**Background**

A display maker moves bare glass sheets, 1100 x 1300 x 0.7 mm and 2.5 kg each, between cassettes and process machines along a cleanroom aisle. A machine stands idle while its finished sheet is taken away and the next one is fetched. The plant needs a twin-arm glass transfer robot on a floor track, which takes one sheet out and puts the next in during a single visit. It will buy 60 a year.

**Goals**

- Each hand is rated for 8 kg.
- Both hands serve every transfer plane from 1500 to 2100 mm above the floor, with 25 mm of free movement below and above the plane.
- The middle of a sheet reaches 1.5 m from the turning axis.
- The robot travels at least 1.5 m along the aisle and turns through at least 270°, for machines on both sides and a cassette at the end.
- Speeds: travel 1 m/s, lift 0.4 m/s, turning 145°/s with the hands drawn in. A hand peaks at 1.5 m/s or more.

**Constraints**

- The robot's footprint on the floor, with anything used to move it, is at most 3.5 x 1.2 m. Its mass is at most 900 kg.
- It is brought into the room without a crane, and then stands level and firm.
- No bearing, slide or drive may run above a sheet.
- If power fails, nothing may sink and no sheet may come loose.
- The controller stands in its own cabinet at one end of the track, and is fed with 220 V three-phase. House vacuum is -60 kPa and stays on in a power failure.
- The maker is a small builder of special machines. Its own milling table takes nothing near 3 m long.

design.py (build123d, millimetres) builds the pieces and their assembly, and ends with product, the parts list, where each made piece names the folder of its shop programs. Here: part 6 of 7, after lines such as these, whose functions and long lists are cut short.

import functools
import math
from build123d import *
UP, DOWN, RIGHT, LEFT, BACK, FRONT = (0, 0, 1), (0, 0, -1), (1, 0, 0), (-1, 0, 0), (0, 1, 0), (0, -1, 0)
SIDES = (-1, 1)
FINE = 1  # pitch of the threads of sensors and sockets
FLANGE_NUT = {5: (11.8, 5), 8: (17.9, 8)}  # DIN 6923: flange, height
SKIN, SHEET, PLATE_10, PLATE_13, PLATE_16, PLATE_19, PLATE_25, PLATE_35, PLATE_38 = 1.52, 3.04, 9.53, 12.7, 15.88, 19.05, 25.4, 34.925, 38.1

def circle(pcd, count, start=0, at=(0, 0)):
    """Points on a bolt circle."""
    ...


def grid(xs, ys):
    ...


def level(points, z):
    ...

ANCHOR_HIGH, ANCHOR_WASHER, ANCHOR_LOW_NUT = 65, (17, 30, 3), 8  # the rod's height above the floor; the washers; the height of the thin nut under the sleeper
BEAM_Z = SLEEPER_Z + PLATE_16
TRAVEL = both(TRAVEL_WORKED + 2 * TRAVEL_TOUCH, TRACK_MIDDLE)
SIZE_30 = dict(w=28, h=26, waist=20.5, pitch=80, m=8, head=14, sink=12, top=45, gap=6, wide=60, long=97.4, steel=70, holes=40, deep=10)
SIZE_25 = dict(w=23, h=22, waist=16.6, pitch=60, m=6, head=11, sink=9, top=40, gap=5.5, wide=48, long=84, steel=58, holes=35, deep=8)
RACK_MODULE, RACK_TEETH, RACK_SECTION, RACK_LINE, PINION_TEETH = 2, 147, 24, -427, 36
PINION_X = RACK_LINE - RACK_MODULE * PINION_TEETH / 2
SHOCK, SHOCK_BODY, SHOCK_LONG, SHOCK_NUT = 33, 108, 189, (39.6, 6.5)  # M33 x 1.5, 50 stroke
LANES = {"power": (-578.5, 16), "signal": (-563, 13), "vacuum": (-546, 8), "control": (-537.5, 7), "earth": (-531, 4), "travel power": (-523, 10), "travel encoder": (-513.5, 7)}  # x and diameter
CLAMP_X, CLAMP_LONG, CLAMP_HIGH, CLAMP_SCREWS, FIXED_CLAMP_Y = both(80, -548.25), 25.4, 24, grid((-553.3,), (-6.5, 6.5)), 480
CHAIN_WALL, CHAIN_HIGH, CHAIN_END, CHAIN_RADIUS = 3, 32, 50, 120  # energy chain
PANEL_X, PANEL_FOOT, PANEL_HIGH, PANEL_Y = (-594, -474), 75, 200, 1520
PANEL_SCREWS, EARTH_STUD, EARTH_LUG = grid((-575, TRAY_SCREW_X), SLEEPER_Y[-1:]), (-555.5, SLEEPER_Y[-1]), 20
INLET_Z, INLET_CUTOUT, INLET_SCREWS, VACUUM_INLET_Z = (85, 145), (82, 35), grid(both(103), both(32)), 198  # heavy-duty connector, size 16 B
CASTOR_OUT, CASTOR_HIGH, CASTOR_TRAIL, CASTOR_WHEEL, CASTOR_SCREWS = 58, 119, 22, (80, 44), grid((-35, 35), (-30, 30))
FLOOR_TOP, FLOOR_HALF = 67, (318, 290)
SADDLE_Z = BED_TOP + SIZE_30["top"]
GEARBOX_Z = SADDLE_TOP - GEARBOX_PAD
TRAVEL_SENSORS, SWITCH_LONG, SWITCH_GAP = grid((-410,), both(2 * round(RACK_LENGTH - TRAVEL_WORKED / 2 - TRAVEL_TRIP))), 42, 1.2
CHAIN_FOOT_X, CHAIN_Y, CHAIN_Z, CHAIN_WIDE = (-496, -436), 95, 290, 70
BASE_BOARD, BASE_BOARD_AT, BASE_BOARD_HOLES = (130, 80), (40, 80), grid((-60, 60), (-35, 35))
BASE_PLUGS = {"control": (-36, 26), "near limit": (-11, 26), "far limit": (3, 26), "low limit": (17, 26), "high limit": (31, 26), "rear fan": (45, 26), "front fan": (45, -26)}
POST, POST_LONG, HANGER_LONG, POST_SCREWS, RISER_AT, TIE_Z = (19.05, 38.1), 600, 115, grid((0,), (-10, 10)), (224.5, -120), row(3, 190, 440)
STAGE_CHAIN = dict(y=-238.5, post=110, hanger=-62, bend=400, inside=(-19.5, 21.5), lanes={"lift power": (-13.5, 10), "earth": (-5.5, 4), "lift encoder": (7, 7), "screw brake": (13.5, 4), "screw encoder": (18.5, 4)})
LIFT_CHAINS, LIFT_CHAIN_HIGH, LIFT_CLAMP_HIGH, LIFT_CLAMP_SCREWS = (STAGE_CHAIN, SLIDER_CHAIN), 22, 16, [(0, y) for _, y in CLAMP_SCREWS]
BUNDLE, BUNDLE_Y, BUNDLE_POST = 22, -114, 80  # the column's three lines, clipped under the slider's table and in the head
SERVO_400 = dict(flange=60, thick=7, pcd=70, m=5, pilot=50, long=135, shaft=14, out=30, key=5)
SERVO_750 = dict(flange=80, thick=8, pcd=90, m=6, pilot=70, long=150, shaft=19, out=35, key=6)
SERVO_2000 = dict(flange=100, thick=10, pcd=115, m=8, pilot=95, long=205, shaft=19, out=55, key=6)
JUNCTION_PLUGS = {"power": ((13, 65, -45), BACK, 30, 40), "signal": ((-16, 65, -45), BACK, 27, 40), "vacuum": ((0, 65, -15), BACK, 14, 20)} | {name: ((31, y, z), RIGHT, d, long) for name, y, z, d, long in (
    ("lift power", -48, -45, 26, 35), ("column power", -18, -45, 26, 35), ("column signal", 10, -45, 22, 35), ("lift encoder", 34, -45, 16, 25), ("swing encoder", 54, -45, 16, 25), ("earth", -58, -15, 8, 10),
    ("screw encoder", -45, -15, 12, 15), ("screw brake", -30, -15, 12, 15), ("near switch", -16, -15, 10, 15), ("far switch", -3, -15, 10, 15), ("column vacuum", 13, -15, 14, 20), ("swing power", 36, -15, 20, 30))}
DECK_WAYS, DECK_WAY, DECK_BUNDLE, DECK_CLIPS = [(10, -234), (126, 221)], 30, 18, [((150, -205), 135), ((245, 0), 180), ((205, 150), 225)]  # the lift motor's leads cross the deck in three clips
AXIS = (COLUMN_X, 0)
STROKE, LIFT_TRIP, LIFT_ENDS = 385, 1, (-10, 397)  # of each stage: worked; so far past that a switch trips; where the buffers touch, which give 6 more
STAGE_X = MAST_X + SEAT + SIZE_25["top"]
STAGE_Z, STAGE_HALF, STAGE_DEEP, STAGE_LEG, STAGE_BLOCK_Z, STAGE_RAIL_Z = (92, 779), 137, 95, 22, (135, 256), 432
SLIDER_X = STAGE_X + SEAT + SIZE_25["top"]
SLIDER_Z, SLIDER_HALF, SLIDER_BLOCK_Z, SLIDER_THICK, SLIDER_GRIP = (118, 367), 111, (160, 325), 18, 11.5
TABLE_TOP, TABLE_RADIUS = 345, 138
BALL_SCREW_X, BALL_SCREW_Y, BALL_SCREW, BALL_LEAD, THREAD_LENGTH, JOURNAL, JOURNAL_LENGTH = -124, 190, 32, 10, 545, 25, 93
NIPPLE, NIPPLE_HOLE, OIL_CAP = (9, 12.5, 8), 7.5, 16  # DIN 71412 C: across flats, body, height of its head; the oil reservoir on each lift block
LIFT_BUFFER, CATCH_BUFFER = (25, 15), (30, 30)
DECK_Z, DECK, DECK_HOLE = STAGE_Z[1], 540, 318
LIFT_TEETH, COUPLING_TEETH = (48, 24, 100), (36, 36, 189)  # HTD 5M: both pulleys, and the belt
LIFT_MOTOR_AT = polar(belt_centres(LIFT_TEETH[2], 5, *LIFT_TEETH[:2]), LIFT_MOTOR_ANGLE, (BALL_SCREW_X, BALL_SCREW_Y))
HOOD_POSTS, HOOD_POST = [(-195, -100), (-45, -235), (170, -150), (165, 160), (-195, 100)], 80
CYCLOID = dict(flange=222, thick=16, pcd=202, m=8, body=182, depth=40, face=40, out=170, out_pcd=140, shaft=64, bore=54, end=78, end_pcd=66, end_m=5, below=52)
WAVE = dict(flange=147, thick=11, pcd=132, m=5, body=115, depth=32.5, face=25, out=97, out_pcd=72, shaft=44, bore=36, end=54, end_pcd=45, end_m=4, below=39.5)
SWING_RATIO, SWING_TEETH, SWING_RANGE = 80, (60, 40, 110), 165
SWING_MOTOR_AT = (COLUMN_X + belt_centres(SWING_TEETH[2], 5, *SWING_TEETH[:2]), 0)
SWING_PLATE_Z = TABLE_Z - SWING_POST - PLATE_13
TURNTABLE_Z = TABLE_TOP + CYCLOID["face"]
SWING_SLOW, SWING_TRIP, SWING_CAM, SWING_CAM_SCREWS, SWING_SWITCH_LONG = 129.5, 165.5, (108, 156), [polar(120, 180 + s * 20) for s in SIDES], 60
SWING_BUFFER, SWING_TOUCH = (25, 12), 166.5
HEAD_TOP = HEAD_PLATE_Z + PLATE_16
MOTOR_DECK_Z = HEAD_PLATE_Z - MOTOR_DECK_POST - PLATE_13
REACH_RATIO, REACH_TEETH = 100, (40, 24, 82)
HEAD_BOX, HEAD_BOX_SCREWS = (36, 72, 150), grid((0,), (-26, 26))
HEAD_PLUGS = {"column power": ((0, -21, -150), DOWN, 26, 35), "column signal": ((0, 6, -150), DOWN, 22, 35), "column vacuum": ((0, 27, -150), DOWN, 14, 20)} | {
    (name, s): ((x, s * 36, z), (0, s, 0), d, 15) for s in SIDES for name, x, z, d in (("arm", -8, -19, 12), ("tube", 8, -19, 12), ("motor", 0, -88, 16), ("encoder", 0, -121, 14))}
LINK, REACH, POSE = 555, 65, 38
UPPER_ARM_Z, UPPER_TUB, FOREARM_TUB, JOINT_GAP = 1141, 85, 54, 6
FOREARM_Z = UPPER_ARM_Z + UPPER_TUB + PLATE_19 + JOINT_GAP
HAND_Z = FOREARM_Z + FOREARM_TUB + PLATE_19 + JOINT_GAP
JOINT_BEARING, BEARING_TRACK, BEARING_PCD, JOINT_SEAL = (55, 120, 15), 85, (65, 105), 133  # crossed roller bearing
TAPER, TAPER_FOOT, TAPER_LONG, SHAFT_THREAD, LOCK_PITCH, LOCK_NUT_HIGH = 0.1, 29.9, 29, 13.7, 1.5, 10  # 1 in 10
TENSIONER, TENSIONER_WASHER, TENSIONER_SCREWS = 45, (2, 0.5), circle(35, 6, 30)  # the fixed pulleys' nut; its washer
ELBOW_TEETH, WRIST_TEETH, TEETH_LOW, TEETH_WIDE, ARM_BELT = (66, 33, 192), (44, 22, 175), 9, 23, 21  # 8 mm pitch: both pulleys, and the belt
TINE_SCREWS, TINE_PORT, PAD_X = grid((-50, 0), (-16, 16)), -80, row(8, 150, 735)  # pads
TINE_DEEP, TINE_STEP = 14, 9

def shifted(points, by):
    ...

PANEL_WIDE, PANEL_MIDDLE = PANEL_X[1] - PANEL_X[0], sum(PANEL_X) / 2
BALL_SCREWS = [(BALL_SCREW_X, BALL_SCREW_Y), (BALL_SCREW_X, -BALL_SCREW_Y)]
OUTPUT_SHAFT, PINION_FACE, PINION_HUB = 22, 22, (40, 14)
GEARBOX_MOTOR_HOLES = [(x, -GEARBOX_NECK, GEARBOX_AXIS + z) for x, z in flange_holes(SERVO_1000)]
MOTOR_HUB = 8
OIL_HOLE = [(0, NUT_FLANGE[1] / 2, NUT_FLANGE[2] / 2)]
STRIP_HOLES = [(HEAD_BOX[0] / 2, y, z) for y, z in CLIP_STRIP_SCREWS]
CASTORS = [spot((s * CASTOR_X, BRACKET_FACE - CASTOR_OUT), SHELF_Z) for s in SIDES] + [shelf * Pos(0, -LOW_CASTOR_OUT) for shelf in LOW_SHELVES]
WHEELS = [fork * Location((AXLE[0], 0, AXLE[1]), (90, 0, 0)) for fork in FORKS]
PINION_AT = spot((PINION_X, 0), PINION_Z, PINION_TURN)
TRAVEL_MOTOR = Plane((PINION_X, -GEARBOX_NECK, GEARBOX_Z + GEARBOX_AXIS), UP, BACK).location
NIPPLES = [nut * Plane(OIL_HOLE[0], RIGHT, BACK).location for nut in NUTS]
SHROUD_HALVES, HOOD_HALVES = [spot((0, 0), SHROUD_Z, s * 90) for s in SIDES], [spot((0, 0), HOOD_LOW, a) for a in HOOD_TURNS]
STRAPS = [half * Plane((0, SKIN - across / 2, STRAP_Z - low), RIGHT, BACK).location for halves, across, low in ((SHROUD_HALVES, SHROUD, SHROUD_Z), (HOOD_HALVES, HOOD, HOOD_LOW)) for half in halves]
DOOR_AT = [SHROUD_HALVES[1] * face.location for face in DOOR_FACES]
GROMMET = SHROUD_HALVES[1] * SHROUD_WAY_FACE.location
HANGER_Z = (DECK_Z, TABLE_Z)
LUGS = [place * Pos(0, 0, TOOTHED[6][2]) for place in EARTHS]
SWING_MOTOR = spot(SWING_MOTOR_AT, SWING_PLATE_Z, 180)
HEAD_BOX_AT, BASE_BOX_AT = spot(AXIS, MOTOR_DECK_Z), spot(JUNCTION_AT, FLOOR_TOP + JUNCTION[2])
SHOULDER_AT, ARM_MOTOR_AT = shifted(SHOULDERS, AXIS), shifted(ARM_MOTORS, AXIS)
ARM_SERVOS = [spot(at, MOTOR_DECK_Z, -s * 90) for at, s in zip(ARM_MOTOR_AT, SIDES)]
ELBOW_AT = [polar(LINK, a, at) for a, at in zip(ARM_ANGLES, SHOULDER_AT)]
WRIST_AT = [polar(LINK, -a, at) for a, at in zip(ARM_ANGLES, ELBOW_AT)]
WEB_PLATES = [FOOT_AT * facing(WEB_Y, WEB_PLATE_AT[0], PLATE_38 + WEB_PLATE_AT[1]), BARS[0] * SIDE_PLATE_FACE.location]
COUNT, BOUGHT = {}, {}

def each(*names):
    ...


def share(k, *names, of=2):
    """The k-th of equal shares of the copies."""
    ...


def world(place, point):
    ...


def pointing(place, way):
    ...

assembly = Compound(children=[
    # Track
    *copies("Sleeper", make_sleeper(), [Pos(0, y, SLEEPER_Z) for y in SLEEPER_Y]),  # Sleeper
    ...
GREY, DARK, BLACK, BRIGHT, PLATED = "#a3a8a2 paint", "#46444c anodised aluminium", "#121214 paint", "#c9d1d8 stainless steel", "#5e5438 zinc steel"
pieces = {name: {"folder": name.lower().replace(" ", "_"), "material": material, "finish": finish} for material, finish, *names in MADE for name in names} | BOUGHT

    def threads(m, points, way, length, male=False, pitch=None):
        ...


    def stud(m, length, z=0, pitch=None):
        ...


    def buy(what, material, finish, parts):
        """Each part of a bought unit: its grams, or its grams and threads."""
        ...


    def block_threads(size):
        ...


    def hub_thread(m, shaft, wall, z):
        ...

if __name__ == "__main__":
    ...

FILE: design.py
    def reducer(name, u, grams):
        return {f"{name} housing": grams[0], f"{name} output": (grams[1], threads(u["m"], level(circle(u["out_pcd"], 12), u["face"]), DOWN, u["m"] + 6)),
                f"{name} input": (grams[2], threads(u["end_m"], level(circle(u["end_pcd"], 6), -u["below"]), UP, u["below"] - u["depth"] - 1))}

    # Screws are of class 10.9, and set with threadlocker
    STANDARD = {"Foot nut": "ISO4032 M16", "Anchor nut": "ISO4032 M16", "Jack nut": "ISO4032 M16", "Union nut": "ISO4035 M16x1", "Travel switch nut": "ISO4035 M8x1", "Swing switch nut": "ISO4035 M8x1", "Earth stud": "STUD M6x12", "Earth nut": "ISO4032 M6",
                "Bracket washer": "ISO7089 M12", "Idler washer": "ISO7089 M8", "Rim washer": "ISO7089 M5", "Cover washer": "ISO7089 M5"}
    pieces |= {name: {"bought": what} for name, what in STANDARD.items()}
    for name, m, grams in (("Arm motor nut", 5, 2.1), ("Lift motor nut", 8, 7.5)):
        buy(f"serrated flange nut M{m}, class 8, zinc plated, DIN 6923", "steel", "zinc steel", {name: (grams, threads(m, [(0, 0, 0)], UP, FLANGE_NUT[m][1]))})
    buy("serrated lock washer DIN 6798 A, M6", "spring steel", "zinc steel", {"Earth washer": 0.35, "Shroud washer": 0.35})
    buy("serrated lock washer DIN 6798 A, M4", "spring steel", "zinc steel", {"Door washer": 0.14, "Hatch washer": 0.14, "Seam washer": 0.14, "Hood ring washer": 0.14})
    shock_thread = stud(SHOCK, SHOCK_BODY - 1, SHOCK_BODY - SHOCK_LONG, 1.5)
    buy("hydraulic shock absorber M33 x 1.5, 50 stroke, 330 J, self-compensating", "steel", "blackened steel", {"Shock absorber": (540, shock_thread)})
    buy("locking ring M33 x 1.5", "steel", "blackened steel", {"Shock nut": (18, threads(SHOCK, [(0, 0, 0)], UP, SHOCK_NUT[1], pitch=1.5))})
    buy("cleanroom energy chain, 28 x 80 inside, bend radius 120, 1750 long, with two end brackets", "PA66", "black plastic", {"Chain end": 30})
    buy("cleanroom energy chain, 16 x 41 inside, bend radius 75, 720 long, with two end brackets", "PA66", "black plastic", {"Stage chain end": 14})
    buy("cleanroom energy chain, 16 x 64 inside, bend radius 90, 730 long, with two end brackets", "PA66", "black plastic", {"Slider chain end": 18})
    buy("cushioned loop clamp for a bundle of 22, 15 wide, for M6", "steel", "zinc steel", {"Bundle clip": 14})
    buy("cushioned loop clamp for a bundle of 18, 15 wide, for M6", "steel", "zinc steel", {"Deck clip": 12})
    buy("spring-applied holding brake with steel flange, 8 N m, 24 V 25 W, bore 19", "steel", "zinc steel", {"Screw brake": 1787, "Screw brake rotor": 144})
    buy("magnetic ring encoder, incremental, ring 19 x 31, with read head, 5 V 30 mA", "steel", "black plastic", {"Pole ring": 35, "Read head": 15})
    buy("cable saddle clip 14 x 6, for two M4 screws", "PA66", "white plastic", {"Floor clip": 1.4})
    buy("levelling foot M16 x 70, base 56", "steel", "zinc steel", {"Levelling foot": (260, stud(16, 58, 70))})
    buy("anchor rod M16 x 190, class 8.8, zinc plated, with resin for a hole 18 x 125", "steel", "zinc steel", {"Floor anchor": (85, stud(16, ANCHOR_HIGH, ANCHOR_HIGH))})  # weighed as drawn, above the floor
    buy("plain washer 17 x 30 x 3, for M16, zinc plated", "steel", "zinc steel", {"Anchor washer": 11})
    buy("thin hexagon nut M16, zinc plated", "steel", "zinc steel", {"Lower anchor nut": (18.7, threads(16, [(0, 0, 0)], UP, ANCHOR_LOW_NUT))})
    buy("profile rail and carriages 30, standard, 2280 long, 38.7 kN", "bearing steel", "ground steel", {"Track rail": 10200, "Track block": (880, block_threads(SIZE_30))})
    buy("profile rail and carriages 25, standard, with oil reservoirs, 640 long, 26.5 kN", "bearing steel", "ground steel", {"Mast rail": 2050, "Stage block": (540, block_threads(SIZE_25))})
    buy("profile rail and carriages 25, standard, with oil reservoirs, 680 long, 26.5 kN", "bearing steel", "ground steel", {"Stage rail": 2180, "Slider block": (540, block_threads(SIZE_25))})
    buy("rack and pinion set, module 2, 36 teeth, hardened and ground", "alloy steel", "ground steel", {"Rack": 3750, "Pinion": (730, hub_thread(6, OUTPUT_SHAFT, 9, PINION_FACE + PINION_HUB[1] / 2))})
    buy("right-angle planetary gearbox 80, 10 to 1, 95 N m", "alloy steel", "grey steel", {"Gearbox housing": (3900, threads(6, GEARBOX_MOTOR_HOLES, BACK, 14)), "Gearbox output": 480, "Gearbox input": 220})
    for name, rating, grams in (("Travel motor", "1 kW, 3.18 N m, 5.7 A", (3100, 900)), ("Lift motor", "2 kW, 6.37 N m, 11.3 A", (4600, 1900)), ("Swing motor", "750 W, 2.39 N m, 4 A", (2450, 700)), ("Arm motor", "400 W, 1.27 N m, 2.4 A", (1400, 320))):
        buy(f"AC servo motor 200 V, {rating}, 3000 rpm, with 24 V spring brake and absolute encoder", "steel", "#202226 paint", {name: grams[0], f"{name} shaft": grams[1]})
    journal_thread = threads(JOURNAL, [(0, 0, JOURNAL_LENGTH)], DOWN, 14, True, LOCK_PITCH)
    ball_nut = (935, threads(6, OIL_HOLE, FRONT, NIPPLE_HOLE))
    buy("elbow nipple for a grease gun, cone head, thread M6", "zinc steel", "zinc steel", {"Grease nipple": (8.3, stud(6, 5.5))})
    buy("ball screw and nut 32 x 10, right hand, thread 545 long, 47.1 kN", "bearing steel", "bright steel", {"First ball screw": (3490, journal_thread), "First ball nut": ball_nut})
    buy("ball screw and nut 32 x 10, left hand, thread 545 long, 47.1 kN", "bearing steel", "bright steel", {"Second ball screw": (3750, journal_thread), "Second ball nut": ball_nut})
    buy("angular contact ball bearing 7205 B, 25 x 52 x 15, 15 kN", "bearing steel", "ground steel", {"Thrust outer ring": 85, "Thrust inner ring": 45})
    buy("deep groove ball bearing 16006, 30 x 55 x 9, 11.9 kN", "bearing steel", "ground steel", {"Steady outer ring": 58, "Steady inner ring": 28})
    buy("bolted crossed roller bearing 55 x 120 x 15, static 29.5 kN", "bearing steel", "ground steel", {"Joint outer ring": 631, "Joint inner ring": (369, threads(5, level(circle(BEARING_PCD[0], 8, 22.5), 0), UP, JOINT_BEARING[2]))})
    buy("V-ring seal 120 L, axial lip", "rubber FKM", "black rubber", {"Joint seal": 16})
    buy("precision lock nut M25 x 1.5", "steel", "blackened steel", {"Lock nut": (45, threads(JOURNAL, [(0, 0, 0)], UP, LOCK_NUT_HIGH, pitch=LOCK_PITCH))})
    buy("tensioning nut M25 x 1.5, with six M6 thrust screws and a hardened washer, 40 kN", "steel", "blackened steel", {"Pulley nut": (104, threads(JOURNAL, [(0, 0, sum(TENSIONER_WASHER))], UP, LOCK_NUT_HIGH, pitch=LOCK_PITCH))})
    buy("parallel key DIN 6885 A 8 x 7 x 18", "steel C45", "bright steel", {"Screw key": 7})
    buy("parallel key DIN 6885 A 6 x 6 x 18", "steel C45", "bright steel", {"Brake key": 4.7})
    buy("hollow cycloidal reducer with main bearings, 80 to 1, 490 N m, bore 54", "alloy steel", "grey steel", reducer("Swing reducer", CYCLOID, (8800, 4600, 900)))
    buy("strain wave reducer, hollow unit 32, 100 to 1, 137 N m, bore 36", "alloy steel", "#a3a8a2 paint", reducer("Shoulder reducer", WAVE, (3060, 900, 400)))
    for name, teeth, servo, grams in (("Lift motor pulley", LIFT_TEETH[1], SERVO_2000, 55), ("Swing motor pulley", SWING_TEETH[1], SERVO_750, 160), ("Arm motor pulley", REACH_TEETH[1], SERVO_400, 60)):
        buy(f"timing pulley HTD 5M, {teeth} teeth, 15 mm belt, bore {servo['shaft']}, keyway" + ", one flange" * (servo is SERVO_400), "aluminium 6061", "aluminium", {name: (grams, hub_thread(5, servo["shaft"], 7, MOTOR_HUB / 2))})
    buy("timing pulley HTD 5M, 48 teeth, 15 mm belt, bore 25, keyway", "aluminium 6061", "aluminium", {"Lift pulley": 205})
    buy("timing pulley HTD 5M, 36 teeth, 15 mm belt, bore 25, keyway", "aluminium 6061", "aluminium", {"Coupling pulley": 105})
    buy("timing pulley HTD 5M, 36 teeth, 15 mm belt, bore 25, keyway, one flange", "aluminium 6061", "aluminium", {"Open coupling pulley": 98})
    for name, pitch, wide, teeth in (("Lift belt", 5, 15, LIFT_TEETH[2]), ("Coupling belt", 5, 15, COUPLING_TEETH[2]), ("Swing belt", 5, 15, SWING_TEETH[2]), ("Reach belt", 5, 15, REACH_TEETH[2]), ("Elbow belt", 8, ARM_BELT, ELBOW_TEETH[2]), ("Wrist belt", 8, ARM_BELT, WRIST_TEETH[2])):
        buy(f"timing belt round-tooth {pitch} mm, {wide} wide, {'polyurethane' if pitch == 8 else 'high torque'}, carbon cords, endless, {pitch * teeth} long, {teeth} teeth", "rubber", "black rubber", {name: round(pitch * pitch * teeth * wide / 1400)})
        pieces[name]["flexible"] = True
    buy("eccentric idler roller 52 x 22, for M8", "steel", "bright steel", {"Coupling idler": 240})
    buy("eccentric idler roller 76 x 22, throw 8, for M8", "steel", "bright steel", {"Idler": 520})
    buy("cable tie 4.8 wide, cut to length, nylon, 220 N", "PA66", "white plastic", {"Cable tie": 1.45})
    for name, (d, high), m, length, grams in (*((name, LIFT_BUFFER, 6, 12, 17) for name in ("Floor buffer", "Crown buffer", "Slider buffer")), ("Catch buffer", CATCH_BUFFER, 8, 12, 36), ("Swing buffer", SWING_BUFFER, 6, 9, 14)):
        buy(f"urethane buffer {d} x {high}, 90 Shore A, stud M{m}", "rubber", "#b58a2c rubber", {name: (grams, stud(m, length))})
    buy("spacer sleeve 6.4 x 14 x 52", "steel", "zinc steel", {"Swing spacer": 49})
    buy("spacer sleeve 6.4 x 14 x 48", "steel", "zinc steel", {"Head spacer": 45})
    buy("spacer sleeve 10.5 x 16 x 5", "steel", "zinc steel", {"Arm stop sleeve": 4.4})
    buy("urethane bush 15.5 x 26 x 15, 90 Shore A", "rubber", "#b58a2c rubber", {"Arm stop buffer": 6})
    buy("hexagon standoff M8 x 80, male and female", "steel", "zinc steel", {"Hood post": (150, stud(8, 14) + threads(8, [(0, 0, HOOD_POST)], DOWN, 20))})
    buy("hexagon standoff M6 x 80, male and female", "steel", "zinc steel", {"Bundle post": (53, stud(6, 10) + threads(6, [(0, 0, BUNDLE_POST)], DOWN, 15))})
    small_standoff = (1.3, stud(3, 6) + threads(3, [(0, 0, 6)], DOWN, 5))
    buy("hexagon standoff M3 x 6, male and female", "brass", "brass", {"Base standoff": small_standoff, "Hand standoff": small_standoff})
    buy("heavy-duty swivel castor 80 x 44, 119 high, solid polyamide wheel, plate fitting, 500 kg", "steel", PLATED, {"Castor plate": 330, "Castor fork": 560, "Castor wheel": 260})
    pieces["Castor wheel"] |= {"material": "PA6", "finish": "#c41e30 plastic"}
    # A broken wire reads as a limit: the travel switches conduct while the rack is under them, the lift and swing switches until a dog or the cam slides over them
    buy("inductive proximity switch M8 x 1, all metals, 24 V 10 mA, 3 mm, normally open", "brass", "nickel", {"Travel limit switch": (14, stud(8, SWITCH_LONG - 3, SWITCH_LONG - 2, FINE))})
    buy("inductive proximity switch M8 x 1, 60 long, 24 V 10 mA, 2 mm, normally closed", "brass", "nickel", {"Swing limit switch": (19, stud(8, SWING_SWITCH_LONG - 3, SWING_SWITCH_LONG - 2, FINE))})
    buy("inductive proximity switch, flat 28 x 16 x 8, 24 V 10 mA, 4 mm, normally closed", "PBT", "black plastic", {"Lift limit switch": 8})
    buy("fan 92 x 38 with exhaust filter, 24 V 12 W, 240 m3/h", "PBT", "black plastic", {"Fan": 260})
    buy("heavy-duty connector inlet, 40 poles and earth, 500 V 16 A", "aluminium", "grey steel", {"Power inlet": 190})
    buy("heavy-duty connector inlet, 72 poles, 250 V 10 A", "aluminium", "grey steel", {"Signal inlet": 180})
    buy("push-in bulkhead union M16 x 1, for 8 mm tube", "brass", "nickel", {"Vacuum inlet": (28, stud(16, 16, pitch=FINE))})
    buy("ring terminal M6, for a 4 mm2 earth wire", "copper", "tin", {"Earth lug": 2})
    buy("rubber grommet 52 x 60", "rubber", "black rubber", {"Grommet": 8})

    for name, sockets, data in (("Base distributor", JUNCTION_PLUGS, 950), ("Head distributor", HEAD_PLUGS, (640, threads(4, level(HEAD_BOX_SCREWS, 0), DOWN, 12) + threads(4, STRIP_HOLES, LEFT, 12)))):
        buy(f"distributor box, {len(sockets)} keyed sockets for servo power, encoders, 24 V, earth and vacuum", "PBT", "#2f4f7f plastic", {name: data})
    buy("carbon fork tine for 1100 x 1300 glass, high modulus 230 GPa, hollow, 50 x 14 x 1406, with vacuum bore and M5 inserts", "carbon fibre composite", "#35343a plastic",
        {"Tine": (1060, threads(5, level(grid([TINE_PORT, *PAD_X], (0,)), TINE_DEEP), DOWN, 5))})
    buy("flat vacuum pad 24, stud M5", "rubber", "black rubber", {"Vacuum pad": (2, stud(5, 5))})
    buy("push-in branch fitting M5, for two 4 mm tubes", "brass", "nickel", {"Tine fitting": (6, stud(5, 5))})
    buy("digital vacuum switch with display, 24 V 40 mA", "PBT", "#d5d7d8 plastic", {"Vacuum switch": 35})
    buy("3/2 vacuum valve with filter, open without power, 24 V 1.5 W", "aluminium", "aluminium", {"Vacuum valve": 70})
    buy("reflective glass sensor, 24 V 20 mA", "PBT", "black plastic", {"Sheet sensor": 18})
    buy("panel socket M12 x 1, 4 poles, for a mapping sensor", "brass", "nickel", {"Sensor socket": (14, stud(12, 18, pitch=FINE))})

    # ======== What moves as one
    HANDS = ("upper", "lower")
    SHAFT_SET = ("Hollow shaft", "Shaft screw", "Steady inner ring", "Pulley nut")
    LINK_SET = ("Plate dowel", "Plate diamond pin", "Plate screw", "Lid screw", "Nut cover", "Nut cover screw", "Floor clip", "Floor clip screw", "Idler", "Idler washer", "Idler screw", "Joint outer ring", "Outer ring screw", "Joint seal", "Steady outer ring")
    SEAM_SET, CASTOR_NAMES = ("Seam strap", "Seam nut", "Seam washer", "Seam screw"), ("left", "right", "far left", "far right")
    DOG_SET = ("Stop dog", "Dog dowel", "Dog screw")
    HAND_SET = ("Tine", "Tine screw", "Tine set screw", "Vacuum pad", "Tine fitting", "Vacuum switch", "Vacuum valve", "Sensor bracket", "Sensor bracket screw", "Sheet sensor", "Sensor screw", "Module screw", "Sensor socket", "Hand standoff", "Hand board", "Hand board screw")
    COUNT |= {name: 1 for name in pieces if name not in COUNT}
    bodies = {
        "track": ["Sleeper-1"],
        "carriage": each("Track block", "Carriage floor", "Carriage cheek", "Drive saddle", "Saddle", "Saddle screw", "Shock holder", "Shock absorber", "Shock nut", "Gearbox housing", "Gearbox screw", "Pinion guard", "Guard screw", "Travel motor", "Travel motor screw", "Travel limit switch", "Travel switch nut", "Chain bracket", "Chain bracket screw",
                         "Cable duct", "Duct screw", "Base distributor", "Base distributor screw", "Nut post", "Nut post screw",
                         "Cable post", "Cable post screw", "Cable tie", "Fan", "Fan screw", "Base standoff", "Base board", "Base board screw", "Shroud ring", "Shroud front", "Shroud rear", "Grommet", "Door nut", "Service door", "Door washer", "Door screw", "Shroud washer", "Shroud screw", "Mast", "Mast dowel", "Mast screw", "Mast rail", "Mast rail screw",
                         "Floor buffer", "Crown", "Crown dowel", "Crown screw", "Crown buffer", "Lift limit switch", "Lift switch screw", "First ball nut") + share(1, "Chain end", "Cable clamp", "Clamp screw", "Clamp nut", "Earth screw")
                    + share(0, "Ball nut screw", "Grease nipple", "Stage chain end", "Stage clamp", "Slider chain end", "Slider clamp", *SEAM_SET) + share(1, "Earth washer", "Earth lug", of=3) + share(0, "Lift clamp screw", of=4) + share(2, "Lift clamp screw", of=4),
        "pinion": each("Gearbox output", "Pinion", "Pinion set screw"),
        "travel rotor": each("Gearbox input", "Travel motor shaft"),
        "middle stage": each("Stage block", "Stage frame", "Stage block screw", "Stage rail", "Stage rail screw", "Deck", "Deck dowel", "Deck screw", "Bearing housing", "Thrust outer ring", "Bearing cap", "Bearing cap screw", "Coupling belt", "Lift belt", "Lift motor",
                             "Lift motor screw", "Lift motor nut", "Idler post", "Coupling idler", "Coupling idler screw", "Deck clip", "Deck clip screw", "Hood post", "Hood half", "Hood ring", "Hood ring nut", "Hood ring washer", "Hood ring screw", "Hood top", "Tall boss", "Short boss", "Boss screw", "Hood screw",
                             "Hatch nut", "Hood hatch", "Hatch washer", "Hatch screw", "Earth stud", "Earth nut", "Catch buffer", "Brake bracket", "Brake bracket screw", "Screw brake", "Brake screw", "Read head", "Read head screw")
                        + share(0, *DOG_SET, of=3) + share(1, *DOG_SET, of=3) + share(2, "Earth washer", "Earth lug", of=3)
                        + share(0, "Chain hanger", "Hanger screw") + share(1, "Stage chain end", "Stage clamp", *SEAM_SET) + share(1, "Lift clamp screw", of=4),
        "first screw": each("First ball screw", "Short collar", "Lift pulley", "Coupling pulley") + each("Screw key")[:2] + share(0, "Lock nut") + each("Thrust inner ring")[::2],
        "second screw": each("Second ball screw", "Long collar", "Screw brake rotor", "Brake key", "Pole ring", "Open coupling pulley") + each("Screw key")[2:] + share(1, "Lock nut") + each("Thrust inner ring")[1::2],
        "lift rotor": each("Lift motor shaft", "Lift motor pulley", "Lift set screw"),
        "slider": each("Slider block", "Slider plate", "Slider block screw", "Slider rib", "Slider table", "Slider screw", "Rib screw", "Second ball nut", "Slider buffer", "Swing stop", "Swing stop screw", "Swing buffer", "Swing reducer housing", "Swing reducer screw", "Swing belt", "Swing motor plate",
                       "Swing spacer", "Swing spacer screw", "Swing motor", "Swing motor screw", "Swing stop dowel", "Swing limit switch", "Swing switch nut", "Bundle post") + share(0, "Bundle clip", "Bundle clip screw")
                  + share(1, "Ball nut screw", "Grease nipple", "Chain hanger", "Hanger screw", "Slider chain end", "Slider clamp") + share(2, *DOG_SET, of=3) + share(3, "Lift clamp screw", of=4),
        "swing input": each("Swing reducer input", "Swing pulley", "Swing pulley screw"),
        "swing rotor": each("Swing motor shaft", "Swing motor pulley", "Swing set screw"),
        "column": each("Swing reducer output", "Turntable", "Turntable screw", "Swing dog", "Swing dowel", "Swing dog screw", "Cable sleeve", "Sleeve screw", "Foot ring", "Column", "Top ring", "Column screw", "Head bowl", "Bowl dowel", "Bowl screw", "Head plate", "Rim dowel", "Rim washer", "Rim bolt", "Arm stop sleeve", "Arm stop",
                       "Arm stop buffer", "Shoulder reducer housing", "Shoulder reducer screw", "Reach belt", "Motor deck", "Motor deck dowel", "Head spacer", "Head spacer screw", "Arm motor", "Arm motor screw", "Arm motor nut", "Head distributor", "Head distributor screw", "Shoulder pulley",
                       "Swing cam", "Swing cam screw", "Foot ring screw", "Top ring screw", "Bowl diamond pin", "Rim diamond pin", "Clip strip", "Clip strip screw") + share(0, *SHAFT_SET) + share(1, "Bundle clip", "Bundle clip screw"),
    }
    WRIST_SET = (each("Bracket foot", "Foot lid", "Foot lid screw", "Bracket web", "Web plate", "Web plate screw", "Upper crossbar", "Web screw", "Upper bar lid", "Upper lid screw"), each("Wrist post", "Lower crossbar", "Post screw", "Lower bar lid", "Lower lid screw"))
    for k, hand in enumerate(HANDS):
        bodies[f"{hand} reducer input"] = share(k, "Shoulder reducer input", "Reach pulley", "Reach pulley screw")
        bodies[f"{hand} rotor"] = share(k, "Arm motor shaft", "Arm motor pulley", "Arm set screw")
        bodies[f"{hand} inner link"] = share(k, "Shoulder reducer output", "Upper arm", "Upper arm screw", "Arm dog", "Cable guide", "Upper arm lid", "Elbow plate", "Elbow cap", "Elbow cap screw", "Elbow belt", "Forearm pulley") + share(k, *LINK_SET, of=4) + share(k + 2, *SHAFT_SET, of=4)
        bodies[f"{hand} forearm"] = share(k, "Forearm", "Forearm lid", "Wrist plate", "Elbow pulley", "Elbow flange", "Elbow pulley screw", "Wrist belt") + share(k + 2, *LINK_SET, of=4) + share(k, "Joint inner ring", "Inner ring screw", of=4)
        bodies[f"{hand} hand"] = WRIST_SET[k] + share(k, "Wrist pulley", "Wrist flange", "Wrist pulley screw", *HAND_SET) + share(k + 2, "Joint inner ring", "Inner ring screw", of=4)
    for k, side in enumerate(CASTOR_NAMES):
        bodies[f"{side} castor"], bodies[f"{side} wheel"] = share(k, "Castor fork", of=4), share(k, "Castor wheel", of=4)

    def joined(how, a, *others):
        return [[a, b, how] for b in others]

    # Steel is MIG welded, the covers TIG; the cable guides are bonded with epoxy
    joins = [j for beam in each("Track beam") for j in joined("weld", beam, *each("Sleeper", "End beam"))]
    for k in (0, 1):
        n = k + 1
        joins += joined("weld", f"Track beam-{n}", f"Beam cap-{n}", f"Beam cap-{n + 2}", ("Rack bed-1", "Rail bed-1")[k])
        joins += joined("weld", f"Stand plate-{n}", "End beam-1", f"Jack block-{n}", *share(k, "Stand gusset")) + joined("weld", "End beam-1", *share(k, "Stand gusset"))
        joins += joined("weld", f"Bracket plate-{n}", *share(k, "Bracket shelf", "Bracket gusset")) + joined("weld", f"Bracket shelf-{n}", *share(k, "Bracket gusset"))
        joins += joined("weld", f"Low stand-{n}", "End beam-2", f"Jack block-{n + 2}") + joined("weld", f"Low bracket-{n}", f"Low shelf-{n}")
        joins += joined("weld", each("Shroud front", "Shroud rear")[k], f"Shroud ring-{n}", f"Seam strap-{n}") + joined("weld", f"Hood half-{n}", f"Hood ring-{n}", f"Seam strap-{n + 2}") + joined("press", f"Hood ring-{n}", *share(k, "Hood ring nut"))
        joins += joined("weld", f"Carriage cheek-{n}", "Carriage floor-1", ("Drive saddle-1", "Saddle-1")[k])
        joins += joined("weld", f"Stop block-{n}", "Track beam-1") + joined("weld", f"Shock holder-{n}", "Drive saddle-1") + joined("glue", f"Cable guide-{n}", f"Upper arm-{n}")
    joins += joined("weld", "Large cover-1", "Large near cap-1", "Large far cap-1", *each("Cover rest")[1:]) + joined("weld", "Large near cap-1", "Cover rest-1") + joined("weld", "Small cover-1", *each("Small cap"))
    joins += joined("snap", "Grommet-1", "Shroud rear-1")
    for k in range(4):
        n = k + 1
        joins += joined("press", f"Seam strap-{n}", *share(k, "Seam nut", of=4)) + joined("press", f"Joint seal-{n}", f"Joint outer ring-{n}")
        joins += joined("press", f"Hollow shaft-{n}", f"Steady inner ring-{n}", each("Shoulder pulley", "Forearm pulley")[k]) + joined("press", f"Arm stop buffer-{n}", f"Arm stop-{n}") + joined("press", each("Upper arm", "Forearm")[k], f"Plate dowel-{n}", f"Plate diamond pin-{n}")
    for piece, pins in (("Carriage floor", "Mast dowel"), ("Mast", "Crown dowel"), ("Stage frame", "Deck dowel"), ("Top ring", "Bowl dowel"), ("Head bowl", "Rim dowel"), ("Cable tray", "Cover nut"), ("Connector panel", "Inlet nut"), ("Shroud rear", "Door nut"),
                        ("Top ring", "Bowl diamond pin"), ("Head bowl", "Rim diamond pin"), ("Slider table", "Swing stop dowel"),
                        ("Rack bed", "Rack dowel"), ("Hood top", "Hatch nut"), ("Hood top", "Earth stud"), ("Turntable", "Swing dowel"), ("Head plate", "Motor deck dowel"), ("Second ball screw", "Pole ring")):
        joins += joined("press", f"{piece}-1", *each(pins))
    joins += joined("press", "Stage frame-1", *each("Dog dowel")[:4]) + joined("press", "Slider plate-1", *each("Dog dowel")[4:])
    joins += joined("press", "Cable tray-1", *share(0, "Clamp nut")) + joined("press", "Chain bracket-1", *share(1, "Clamp nut")) + [[tie, "Cable post-3", "tie"] for tie in each("Cable tie")]

    # ======== Joints
    def hinge(name, parent, child, at, axis=UP, **more):
        return {"name": name, "type": "hinge", "on": parent, "moves": child, "at": at, "axis": axis, **more}

    def slide(name, parent, child, at, axis, travel):
        return {"name": name, "type": "slide", "on": parent, "moves": child, "at": at, "axis": axis, "range": travel}

    def unit(follows, drive, ratio, *between):
        return {"follows": follows, "drive": drive, "ratio": ratio, "between": between, "unit": True}

    def belt(follows, drive, *between, by):
        return {"follows": follows, "drive": drive, "between": between, "belt": by}

    joints = [
        slide("travel", "track", "carriage", (0, 0, SADDLE_Z), BACK, TRAVEL),
        hinge("pinion", "carriage", "pinion", (PINION_X, 0, GEARBOX_Z)),
        hinge("travel rotor", "carriage", "travel rotor", world(TRAVEL_MOTOR, (0, 0, 0)), BACK),
        slide("lift", "carriage", "middle stage", (STAGE_X, 0, sum(STAGE_BLOCK_Z) / 2), UP, LIFT_ENDS),
        hinge("first screw", "middle stage", "first screw", (*BALL_SCREWS[0], DECK_Z)),
        hinge("second screw", "middle stage", "second screw", (*BALL_SCREWS[1], DECK_Z)),
        hinge("lift rotor", "middle stage", "lift rotor", (*LIFT_MOTOR_AT, DECK_Z)),
        slide("lift second stage", "middle stage", "slider", (SLIDER_X, 0, sum(SLIDER_BLOCK_Z) / 2), UP, LIFT_ENDS),
        hinge("swing", "slider", "column", (*AXIS, TURNTABLE_Z), range=(-SWING_RANGE, SWING_RANGE)),
        hinge("swing input", "slider", "swing input", (*AXIS, TABLE_TOP)),
        hinge("swing rotor", "slider", "swing rotor", (*SWING_MOTOR_AT, SWING_PLATE_Z)),
    ]
    couples = [
        unit("pinion", "travel", -math.degrees(2 / (RACK_MODULE * PINION_TEETH)), "Pinion-1", "Rack-1"),
        unit("travel rotor", "pinion", 10, "Gearbox input-1", "Gearbox output-1"),
        unit("first screw", "lift", 360 / BALL_LEAD, "First ball screw-1", "First ball nut-1"),
        belt("lift rotor", "first screw", "Lift motor pulley-1", "Lift pulley-1", by="Lift belt-1"),
        belt("second screw", "first screw", "Open coupling pulley-1", "Coupling pulley-1", by="Coupling belt-1"),
        unit("lift second stage", "second screw", BALL_LEAD / 360, "Second ball nut-1", "Second ball screw-1"),
        unit("swing input", "swing", -SWING_RATIO, "Swing reducer input-1", "Swing reducer output-1"),
        belt("swing rotor", "swing input", "Swing motor pulley-1", "Swing pulley-1", by="Swing belt-1"),
    ]
    drives = [
        {"joint": "travel", "by": ["Travel motor-1", "Travel motor shaft-1"], "rated": 830, "peak": 2490, "speed": 1000, "brake": True},  # 3.18 N m x 10 x 0.94 on a radius of 36
        {"joint": "lift", "by": ["Lift motor-1", "Lift motor shaft-1"], "rated": 6900, "peak": 20700, "speed": 200, "brake": True},  # 6.37 N m x 2 x 0.86 on a lead of 10; the column rises at 400 mm/s
        {"joint": "swing", "by": ["Swing motor-1", "Swing motor shaft-1"], "rated": 230, "peak": 690, "speed": 145, "brake": True},  # 2.39 N m x 120 x 0.8
    ]
    for k, (hand, s) in enumerate(zip(HANDS, SIDES)):
        n, axis = k + 1, (0, 0, -s)  # a positive angle reaches out
        joints += [
            hinge(f"{hand} reach", "column", f"{hand} inner link", (*SHOULDER_AT[k], UPPER_ARM_Z), axis, range=(-REACH - s * POSE, REACH - s * POSE)),
            hinge(f"{hand} reducer input", "column", f"{hand} reducer input", (*SHOULDER_AT[k], HEAD_TOP), axis),
            hinge(f"{hand} rotor", "column", f"{hand} rotor", (*ARM_MOTOR_AT[k], MOTOR_DECK_Z), axis),
            hinge(f"{hand} elbow", f"{hand} inner link", f"{hand} forearm", (*ELBOW_AT[k], FOREARM_Z), axis),
            hinge(f"{hand} wrist", f"{hand} forearm", f"{hand} hand", (*WRIST_AT[k], HAND_Z), axis),
        ]
        couples += [
            unit(f"{hand} reducer input", f"{hand} reach", -REACH_RATIO, f"Shoulder reducer input-{n}", f"Shoulder reducer output-{n}"),
            belt(f"{hand} rotor", f"{hand} reducer input", f"Arm motor pulley-{n}", f"Reach pulley-{n}", by=f"Reach belt-{n}"),
            belt(f"{hand} elbow", f"{hand} reach", f"Elbow pulley-{n}", f"Shoulder pulley-{n}", by=f"Elbow belt-{n}") | {"ratio": -ELBOW_TEETH[0] / ELBOW_TEETH[1]},  # the driving pulley stands still, so each joint turns back against its link
            belt(f"{hand} wrist", f"{hand} elbow", f"Wrist pulley-{n}", f"Forearm pulley-{n}", by=f"Wrist belt-{n}") | {"ratio": -WRIST_TEETH[1] / WRIST_TEETH[0]},
        ]
        drives += [{"joint": f"{hand} reach", "by": [f"Arm motor-{n}", f"Arm motor shaft-{n}"], "rated": 135, "peak": 200, "speed": 90, "brake": True}]  # 1.27 N m x 167 x 0.65; at the amplifier's limit the elbow belt pulls 2.4 kN, and 3.9 when the swing stops at its peak: hence polyurethane
    for k, side in enumerate(CASTOR_NAMES):
        joints += [hinge(f"{side} castor", "track", f"{side} castor", world(CASTORS[k], (0, 0, -15))), hinge(f"{side} wheel", f"{side} castor", f"{side} wheel", world(WHEELS[k], (0, 0, 0)), pointing(WHEELS[k], UP))]

    # ======== Order of assembly
    def put(what, way=UP, travel=150):
        return {"put": each(what) if isinstance(what, str) and what in COUNT else [what] if isinstance(what, str) else what, "from": way, "travel": travel}

    def puts(*names, way=UP, travel=150):
        return [put(name, way, travel) for name in names]

    def group(name, steps, way=UP, travel=150):
        return [{"group": name, "steps": steps}, put(f"@{name}", way, travel)]

    def along_track(what, first, s):
        """Out of its place, and then along the track between the covers."""
        return {"put": what, "path": [first, (0, s * 660, 0)]}

    def wound(what):
        return {"put": what, "in_place": "wound"}

    def motor_pulley(pulley, screw, k=0, of=1, place=Location()):
        return [put(share(k, pulley, of=of), travel=60), put(share(k, screw, of=of), pointing(place, BACK), 15)]

    def coned(k, pulley):
        return [put(share(k, "Steady inner ring", "Steady outer ring", of=4), travel=60), put([pulley], travel=60), put(share(k, "Pulley nut", of=4), travel=60)]

    def closed(k, lid, joint):
        """The cables are clipped to the floor. The bearing plate brings the next joint's pulley with its belt, which has 25 mm to spare and is laid over the fixed pulley in the open tub. The idler then takes that up, and the lid goes on last."""
        return [*(put(share(k, name, of=4), travel=100) for name in ("Floor clip", "Floor clip screw", "Plate dowel", "Plate diamond pin")),
                *group(f"bearing plate {k + 1}", [put(share(k % 2, f"{joint} plate")), put(share(k, "Joint outer ring", "Joint inner ring", of=4), travel=60), put(share(k, "Outer ring screw", of=4), travel=30),
                                                  *(put(share(k % 2, f"{joint} {name}"), DOWN, 80) for name in ("pulley", "belt", "flange", "pulley screw"))]),
                *(put(share(k, name, of=4), travel=70) for name in ("Plate screw", "Joint seal", "Idler", "Idler washer", "Idler screw")),
                put([lid]), *(put(share(k, name, of=4), travel=40) for name in ("Lid screw", "Nut cover", "Nut cover screw"))]

    def chain_end(name, k, moving):
        """Its bracket and clamp, with the cables between them."""
        way = RIGHT if moving else LEFT
        return [*(put(share(moving, f"{name} {what}"), way, 30) for what in ("chain end", "clamp")), put(share(2 * k + moving, "Lift clamp screw", of=4), way, 40)]

    def strap(k):
        return group(f"strap {k + 1}", [put(share(k, "Seam strap", of=4)), put(share(k, "Seam nut", of=4), pointing(STRAPS[k], UP), 10)], pointing(STRAPS[k], UP), 30)

    def seams(*straps):
        return [put(share(k, name, of=4), pointing(STRAPS[k], DOWN), 10) for k in straps for name in ("Seam washer", "Seam screw")]

    def dog(k, way):
        return [put(share(k, name, of=3), way, 60) for name in ("Dog dowel", "Stop dog", "Dog screw")]

    def earth(k, way=UP, travel=30):
        return [put(share(k, name, of=3), way, travel) for name in ("Earth washer", "Earth lug")] + [put(each("Earth screw", "Earth nut")[k], way, travel)]

    def fork(k, bar):
        tines = [step for t in (2 * k, 2 * k + 1) for step in group(f"tine {t + 1}", [put(share(t, "Tine", of=4)), put(share(t, "Vacuum pad", of=4), travel=20)], DOWN, 60)]
        return [put([bar]), *tines, put(share(k, "Tine screw"), DOWN, 40), put(share(k, "Sensor socket"), LEFT, 30), *(put(share(k, name), RIGHT, 20) for name in ("Sensor bracket", "Sensor bracket screw")),
                *(put(share(k, name), travel=60) for name in ("Tine set screw", "Tine fitting", "Vacuum switch", "Vacuum valve", "Sheet sensor", "Sensor screw", "Module screw", "Hand standoff", "Hand board", "Hand board screw"))]

    order = [
        *puts("Sleeper", "Track beam", "End beam"), put(share(0, "Beam cap"), FRONT), put(share(1, "Beam cap"), BACK), put("Bond screw", FRONT, 20), *puts("Rack bed", "Rail bed"), put("Stop block", LEFT, 60), put("Stand plate", FRONT), put("Stand gusset", travel=250), put(share(0, "Jack block"), FRONT),
        put("Low stand", BACK), put(share(1, "Jack block"), BACK),
        put("Levelling foot", DOWN, 80),
        # The anchors are set in the plant, with the large cover off and the carriage run aside; here they come before both. Their lower nuts and washers slide in under the sleepers
        put(share(1, "Anchor washer"), FRONT, 60), put("Lower anchor nut", FRONT, 60), put("Floor anchor"), put(share(0, "Anchor washer")), put("Anchor nut"),
        *puts("Foot nut", "Track rail", "Track rail screw", ["Rack-1"], ["Rack-2"], "Rack screw", "Rack dowel"), put("Track block", FRONT, 1100),
        *group("tray", [put("Cable tray"), put("Cover nut", RIGHT, 10), put(share(0, "Clamp nut"), DOWN, 10)], travel=250), *group("panel", [put("Connector panel"), put("Inlet nut", FRONT, 10)], travel=250),
        put("Tray screw", travel=250), *earth(0, travel=250), *puts("Power inlet", "Signal inlet", "Inlet screw", "Vacuum inlet", way=BACK, travel=60), put("Union nut", FRONT, 30),
        *group("carriage", [
            *puts("Carriage floor", "Carriage cheek", "Drive saddle", "Saddle", "Mast dowel", "Mast", "Nut post", "Cable post"), *puts("Shock holder", "Mast screw", "Nut post screw", "Cable post screw", way=DOWN, travel=60),
            *puts("Base distributor", "Base distributor screw"), *chain_end("Stage", 0, False), *chain_end("Slider", 1, False),
            *(put(share(k, "Shock absorber"), (0, s, 0), 150) for k, s in enumerate(SIDES)), *(put(each("Shock nut")[k], (0, s, 0), travel) for k, (s, travel) in enumerate(((-1, 130), (-1, 55), (1, 55), (1, 130)))),
            *puts("Mast rail", "Mast rail screw", "Lift limit switch", "Lift switch screw", way=RIGHT, travel=60), *earth(1), *puts("Floor buffer", "Fan", "Fan screw", "Base standoff", "Base board", "Base board screw", "Travel limit switch", "Travel switch nut", travel=60),
            *group("chain bracket", [put("Chain bracket"), put(share(1, "Clamp nut"), DOWN, 10)]), put("Chain bracket screw", travel=30), {"put": each("Cable tie"), "in_place": "tied"},
            put(each("Gearbox housing", "Gearbox output", "Gearbox input")), put("Gearbox screw"), put("Pinion", DOWN, 50), put("Pinion set screw", pointing(PINION_AT, BACK), 15), *puts("Pinion guard", "Guard screw", way=DOWN, travel=60),
            put(each("Travel motor", "Travel motor shaft"), FRONT, 60), put("Travel motor screw", FRONT, 30)], travel=300),
        *puts("Saddle screw", "Crown dowel", "Chain end", "Cable clamp", "Clamp screw", "Cable duct", "Duct screw", travel=60),
        *group("middle stage", [*puts("Stage frame", "Deck dowel"), put("Stage block", LEFT), *puts("Stage block screw", "Stage rail", "Stage rail screw", way=RIGHT), *dog(0, LEFT), *dog(1, RIGHT), put("Catch buffer", travel=30),
                                *group("screw brake", [*puts("Brake bracket", "Read head", "Read head screw"), *(put(share(k, "Screw brake", "Screw brake rotor"), DOWN) for k in (0, 1)), put("Brake screw", DOWN, 120)], FRONT), put("Brake bracket screw", RIGHT, 50)], travel=700),
        *group("crown", [put("Crown"), put("Crown buffer", DOWN, 30)]), put("Crown screw", travel=50),
        *group("slider", [
            put("Slider plate"), put("Slider block", LEFT), *puts("Slider block screw", "Slider rib", "Slider table", way=RIGHT), put("Slider screw", LEFT, 50), *dog(2, LEFT),
            *puts("Slider buffer", "Rib screw", "Swing stop dowel", "Swing stop", "Swing limit switch", "Swing switch nut", travel=70), put("Swing stop screw", DOWN, 50), put(share(0, "Swing buffer"), BACK, 15), put(share(1, "Swing buffer"), FRONT, 15),
            put(each("Swing reducer housing", "Swing reducer output", "Swing reducer input")), put("Swing reducer screw", travel=50), *puts("Swing pulley", "Swing pulley screw", "Swing spacer", way=DOWN, travel=60),
            *group("swing motor", [put("Swing motor plate"), put(each("Swing motor", "Swing motor shaft"), DOWN), put("Swing motor screw", DOWN, 30), *motor_pulley("Swing motor pulley", "Swing set screw", place=SWING_MOTOR)], DOWN),
            put("Swing spacer screw", DOWN, 100), wound(["Swing belt-1"]),
            put(share(1, "Chain hanger"), DOWN), put(share(1, "Hanger screw"), travel=50), *chain_end("Slider", 1, True), put("Bundle post", DOWN, 30), *(put(share(0, name), DOWN, 30) for name in ("Bundle clip", "Bundle clip screw")),
            *group("turntable", [put("Turntable"), *puts("Swing dowel", "Swing dog", "Swing cam", "Swing cam screw", way=DOWN, travel=40), put("Swing dog screw", travel=30)]), *puts("Turntable screw", "Cable sleeve", "Sleeve screw")], travel=700),
        put(each("First ball screw", "First ball nut"), travel=550), *group("second screw", [put(each("Second ball screw", "Second ball nut")), put("Pole ring", DOWN, 80), put("Brake key", RIGHT, 10)], travel=700), put("Ball nut screw", travel=40),
        *(put(share(k, "Grease nipple"), pointing(NIPPLES[k], UP), 10) for k in (0, 1)),
        *group("deck", [put("Deck"), put(each("Lift motor", "Lift motor shaft"), DOWN), put("Lift motor screw", DOWN, 50), *puts("Lift motor nut", "Deck clip", "Deck clip screw", travel=50), *motor_pulley("Lift motor pulley", "Lift set screw"),
                        put(share(0, "Chain hanger"), DOWN), put(share(0, "Hanger screw"), travel=50), *chain_end("Stage", 0, True)], travel=320),
        *puts("Deck screw", "Bearing housing"), *(put(share(k, "Thrust inner ring", "Thrust outer ring")) for k in (0, 1)), *puts("Bearing cap", "Bearing cap screw", "Short collar", "Long collar"),
        put("Screw key", RIGHT, 10), *puts("Lift pulley", "Coupling pulley", "Open coupling pulley", "Lock nut", "Hood post"), wound(["Lift belt-1"]), wound(["Coupling belt-1"]), *puts("Idler post", "Coupling idler", "Coupling idler screw"),
        *group("column", [put("Column"), *puts("Foot ring", "Foot ring screw", way=DOWN), *puts("Top ring", "Top ring screw", "Bowl dowel", "Bowl diamond pin")], travel=520), put("Column screw", travel=40),
        *group("large cover", [put("Large cover"), put("Large near cap", FRONT), put("Large far cap", BACK), put(each("Cover rest")[:1], BACK, 30), put(each("Cover rest")[1:], RIGHT, 30)], travel=420), put("Cover washer", LEFT, 20), put(share(0, "Cover screw"), LEFT, 20),
        *group("small cover", [put("Small cover"), put(["Small cap-1"], FRONT), put(["Small cap-2"], BACK)], travel=200), put(share(1, "Cover screw"), RIGHT, 20),
        *group("hood top", [put("Hood top"), put("Hatch nut", DOWN, 10), put("Earth stud", travel=15), *earth(2, DOWN)], travel=200),
        *puts("Hood hatch", "Hatch washer", "Hatch screw", "Tall boss", "Short boss", "Boss screw", "Hood screw", "Head bowl", "Bowl screw", "Rim dowel", "Rim diamond pin", travel=110),
        *group("head", [
            put("Head plate"), *(put(share(k, "Shoulder reducer housing", "Shoulder reducer output", "Shoulder reducer input")) for k in (0, 1)), put("Shoulder reducer screw", travel=40), *puts("Reach pulley", "Reach pulley screw", "Motor deck dowel", "Head spacer", way=DOWN, travel=80),
            put(share(0, "Reach belt"), DOWN, 60), put(share(1, "Reach belt"), DOWN, 60),
            *group("arm motors", [put("Motor deck"), *(step for k in (0, 1) for step in (
                *group(f"arm motor {k + 1}", [put(share(k, "Arm motor", "Arm motor shaft")), *motor_pulley("Arm motor pulley", "Arm set screw", k, 2, ARM_SERVOS[k])], DOWN, 60), put(share(k, "Arm motor screw"), DOWN, 30), put(share(k, "Arm motor nut"), travel=30))),
                *group("head distributor", [put("Head distributor"), *puts("Clip strip", "Clip strip screw", way=RIGHT, travel=30), *(put(share(1, name), LEFT, 30) for name in ("Bundle clip", "Bundle clip screw"))], DOWN, 200),
                put("Head distributor screw", travel=30)], DOWN),
            put("Head spacer screw", DOWN, 90), put(share(0, "Hollow shaft"), DOWN, 180), put(share(0, "Shaft screw"), DOWN, 30)], travel=370),
        *puts("Rim washer", "Rim bolt", "Arm stop sleeve", "Arm stop", "Arm stop buffer", travel=30),
    ]
    for k in (0, 1):
        n = k + 1
        order += [
            *group(f"{HANDS[k]} inner link", [put([f"Upper arm-{n}"]), put(share(k, "Arm dog"), DOWN, 20), put(share(k, "Cable guide"), travel=30), put([f"Hollow shaft-{n + 2}"], DOWN, 180), put(share(k + 2, "Shaft screw", of=4), DOWN, 30), *(put(share(k, name), DOWN, 70) for name in ("Elbow cap", "Elbow cap screw"))]),
            put(share(k, "Upper arm screw")), *coned(k, f"Shoulder pulley-{n}"), *closed(k, f"Upper arm lid-{n}", "Elbow"),
            put([f"Forearm-{n}"]), put(share(k, "Inner ring screw", of=4), travel=70),
            *coned(k + 2, f"Forearm pulley-{n}"), *closed(k + 2, f"Forearm lid-{n}", "Wrist"),
            put(("Bracket foot", "Wrist post")[k]), put(share(k + 2, "Inner ring screw", of=4), travel=70),
        ]
    order += [
        *group("lower fork", fork(1, "Lower crossbar-1")), *puts("Post screw", "Lower bar lid", "Lower lid screw", "Foot lid", "Foot lid screw", "Bracket web", travel=50),
        *group("upper fork", fork(0, "Upper crossbar-1")), *puts("Web screw", "Upper bar lid", "Upper lid screw"),
        *(put(share(k, name), pointing(WEB_PLATES[k], UP), 20) for k in (0, 1) for name in ("Web plate", "Web plate screw")),
    ]
    # The halves of shroud and hood go on last, from the side, and come off again with the robot whole
    for k, half in enumerate(each("Shroud front", "Shroud rear")):
        fittings = [put("Grommet", pointing(GROMMET, UP), 20), *(put(share(n, "Door nut"), pointing(DOOR_AT[n], DOWN), 10) for n in (0, 1))]
        order += [{"group": f"shroud half {k + 1}", "steps": [put(share(k, "Shroud ring")), put([half]), *strap(k), *fittings * k]}, {"put": [f"@shroud half {k + 1}"], "path": [(0, SIDES[k] * 660, 0), (0, 0, 1500)]}]
    order += [*(along_track(share(k, name), (0, 0, 25), -s) for k, s in enumerate(SIDES) for name in ("Shroud washer", "Shroud screw")), *seams(0, 1),
              *(along_track(share(k, name), pointing(DOOR_AT[k], (0, 0, 7)), 1) for k in (0, 1) for name in ("Service door", "Door washer", "Door screw"))]
    for k in (0, 1):
        order += group(f"hood half {k + 1}", [put(share(k, "Hood ring")), put(share(k, "Hood ring nut"), DOWN, 10), put(share(k, "Hood half"), pointing(HOOD_HALVES[k], RIGHT)), *strap(k + 2)], pointing(HOOD_HALVES[k], RIGHT), 330)
    order += [*puts("Hood ring washer", "Hood ring screw", travel=20), *seams(2, 3)]

    for k in range(4):
        out, names = (FRONT, ("Bracket plate", "Bracket shelf", "Bracket gusset")) if k < 2 else (BACK, ("Low bracket", "Low shelf"))
        order += group(f"castor bracket {k + 1}", [*(put(share(k % 2, name), out) for name in names), put(share(k, "Castor plate", "Castor fork", "Castor wheel", of=4), DOWN),
                      *({"put": [bolt], "path": [(0, 0, -18), pointing(CASTORS[k], (3 * x, 0, 0))]} for bolt, (x, _) in zip(share(k, "Castor screw", of=4), CASTOR_SCREWS))], out)
        order += [put(share(k, name, of=4), out, 40) for name in ("Bracket washer", "Bracket bolt")]
    order += puts("Jack nut", "Jack screw", "Low jack screw")

    # ======== Cables. The controller's cabinet is left out; it holds the breaker, the supplies' fuses and a two-channel stop circuit that cuts the amplifiers and drops all brakes.
    # Rails at the power inlet: five amplifier outputs from 220 V three-phase, 7 kVA, each with earth; 24 V 6 A for the seven brakes, one switched pair each.
    # Rails at the signal inlet: 5 V 1 A and a serial pair for each encoder; 24 V 1.5 A for the base board; 24 V 0.5 A for each hand board. Vacuum: -60 kPa.
    #   Travel motor, 17 A peak on two poles a phase, and brake: travel power cable, 1.5 mm2. Its encoder: travel encoder cable.
    #   Lift motor, 34 A peak on three poles a phase, 2.5 mm2, and swing motor, 12 A peak, 1 mm2, with brakes and encoders: power and signal trunks, base distributor, two leads each in the lift's chains.
    #   Arm motors, limited to 3.6 A, 0.75 mm2, with brakes and encoders: trunks, base distributor, column trunks in the slider's chain, head distributor, two leads each.
    #   Two brakes on the second ball screw, 2 A together, and its ring encoder: trunks, base distributor, one lead each. The stop circuit drops all brakes when that screw and the lift motor differ by a quarter turn.
    #   The two swing switches: signal trunk, base distributor, one lead each. With one covered the stop circuit holds the swing to 30 deg/s, 16 J at most; with both it cuts the drives. Full swing speed needs both hands drawn in.
    #   Fans, 0.5 A each, and the limit switches of travel and lift: base board, control cable, to the controller's inputs.
    #   Valve, 63 mA, vacuum switches, sheet sensors and mapping sockets: hand board, arm cable, head distributor, signal trunks, to the controller's inputs and one output.
    POWER, SIGNAL, EARTH, LEAD, TUBE, BEND = "#e0701c rubber", "grey rubber", "green-yellow rubber", "black rubber", "#3a78c8 plastic", 3.1
    CHAIN_APEX, CHAIN_FLOOR, DUCT_Z = -380, CHAIN_Z + CHAIN_WALL, 213

    def cable(d, finish, *legs):
        """Each leg is a body and its corner points; a corner is rounded to a little over three diameters, or to its fourth number."""
        corners = [(body, Vector(p[:3]), p[3] if len(p) > 3 else BEND * d) for body, *points in legs for p in points]
        ways = [(b - a).normalized() for (_, a, _), (_, b, _) in zip(corners, corners[1:])]
        through = [(*corners[0][:2], ways[0])]
        for (body, p, radius), a, b in zip(corners[1:], ways, ways[1:]):
            lead = radius * math.tan(math.radians(a.get_angle(b)) / 2)
            through += [(body, p - a * lead, a), (body, p + b * lead, b)] if lead > 0.5 else [(body, p, b)]
        through.append((*corners[-1][:2], ways[-1]))
        return {"d": d, "finish": finish, "through": [[body, [round(v, 1) for v in p], [round(v, 3) for v in way]] for body, p, way in through]}

    def leg(body, place, *points):
        return (body, *(world(place, p) for p in points))

    def socket(place, servo, encoder):
        return world(place, (servo["flange"] / 2 + 2, 0, 14 - servo["long"]) if encoder else (servo["flange"] / 2 + 14, 0, 47 - servo["long"]))

    def travelling(lane, inlet=None):
        """From the connector panel along the tray, and through the energy chain to the carriage's clamp."""
        x, d = LANES[lane]
        low, high, apex = BEAM_Z + SHEET + CHAIN_WALL + d / 2, CHAIN_Z + CHAIN_WALL + d / 2, CHAIN_APEX
        feed = [(PANEL_MIDDLE + inlet[0], PANEL_Y - y, inlet[1]) for y in (16, 65)] + [(x, 1250, low)] if inlet else []
        return ("track", *feed, (x, FIXED_CLAMP_Y + CLAMP_LONG / 2, low)), ("carriage", (x, apex, low, CHAIN_RADIUS), (x, apex, high, CHAIN_RADIUS), (x, CHAIN_Y + CLAMP_LONG / 2, high))

    def entering(y, across, above):
        """Through the duct and the grommet, and between the stage frame and the nut post."""
        return (-450, y, DUCT_Z), (-280, y, DUCT_Z), world(GROMMET, (above, across, 55)), world(GROMMET, (above, across, -115))

    def plug(name, rise):
        x, y = shifted([BASE_PLUGS[name]], BASE_BOARD_AT)[0]
        return (x, y, FLOOR_TOP + 15 + rise), (x, y, FLOOR_TOP + 15)

    def outlet(place, plug_at, straight):
        """The end of a distributor's plug, and a point so far ahead of it."""
        at, way, _, long = plug_at
        return [world(place, tuple(Vector(at) + Vector(way) * (long + more))) for more in (0, straight)]

    def base_plug(name, straight=40):
        return outlet(BASE_BOX_AT, JUNCTION_PLUGS[name], straight)

    def head_plug(name, straight):
        return outlet(HEAD_BOX_AT, HEAD_PLUGS[name], straight)

    def barrel(k, straight=20):
        return [world(LUGS[k], (EARTH_LUG + more, 0, 3)) for more in (straight, 0)]

    def looped(chain, y, inset):
        """Down a lift chain from its post and up to its hanger, so far inside the two faces. The loop of the slider's chain rises with the middle stage."""
        k, post, hanger = LIFT_CHAINS.index(chain), chain["post"] - inset, chain["hanger"] + inset
        radius, y = (post - hanger) / 2 - 1, chain["y"] + y
        return [("carriage", (post, y, FLOOR_TOP + POST_LONG - CHAIN_END)), (("carriage", "middle stage")[k], *((x, y, chain["bend"] - radius, radius) for x in (post, hanger))), (("middle stage", "slider")[k], (hanger, y, HANGER_Z[k] - HANGER_LONG))]

    # Where each of the lift's lines is tied to the third post: its distance from that post's face, and from its middle
    RISERS = {"lift power": (5, -14), "column power": (5.5, -3.5), "column signal": (5, 7), "lift encoder": (3.5, 15.5), "earth": (13, -16), "screw encoder": (13, -12), "screw brake": (13, -8), "column vacuum": (15, -2),
              "swing encoder": (14.5, 5.5), "swing power": (15, 13), "near switch": (20.5, -8), "far switch": (20.5, 3)}

    def lifted(name, finish, turn_z, onward, *legs):
        """From the base distributor over the floor, up the third post and through a chain; from its hanger up to turn_z, and onward."""
        chain = next(c for c in LIFT_CHAINS if name in c["lanes"])
        (lane, d), start, x, y = chain["lanes"][name], base_plug(name, 20), RISER_AT[0] - POST[0] / 2 - RISERS[name][0], RISER_AT[1] + RISERS[name][1]
        loop, top = looped(chain, lane, CHAIN_WALL + d / 2), FLOOR_TOP + POST_LONG + (62 if chain is STAGE_CHAIN else 38)
        fixed, (body, moving) = loop[0][1], loop[-1]
        return cable(d, finish, ("carriage", *start, (140, y, start[0][2]), (x, y, start[0][2]), (x, y, top), (*fixed[:2], top)), *loop, (body, (*moving[:2], turn_z), *onward), *legs)

    # Protective earth: from the power inlet to the frame and, through the chain, to the carriage; from the base distributor to the hood's top. Each panel, door and hatch lies on toothed washers.
    # Deck, slider and head are earthed through the motors' leads
    inlet_z, (way_x, way_y) = INLET_Z[0] - 8, DECK_WAYS[0]
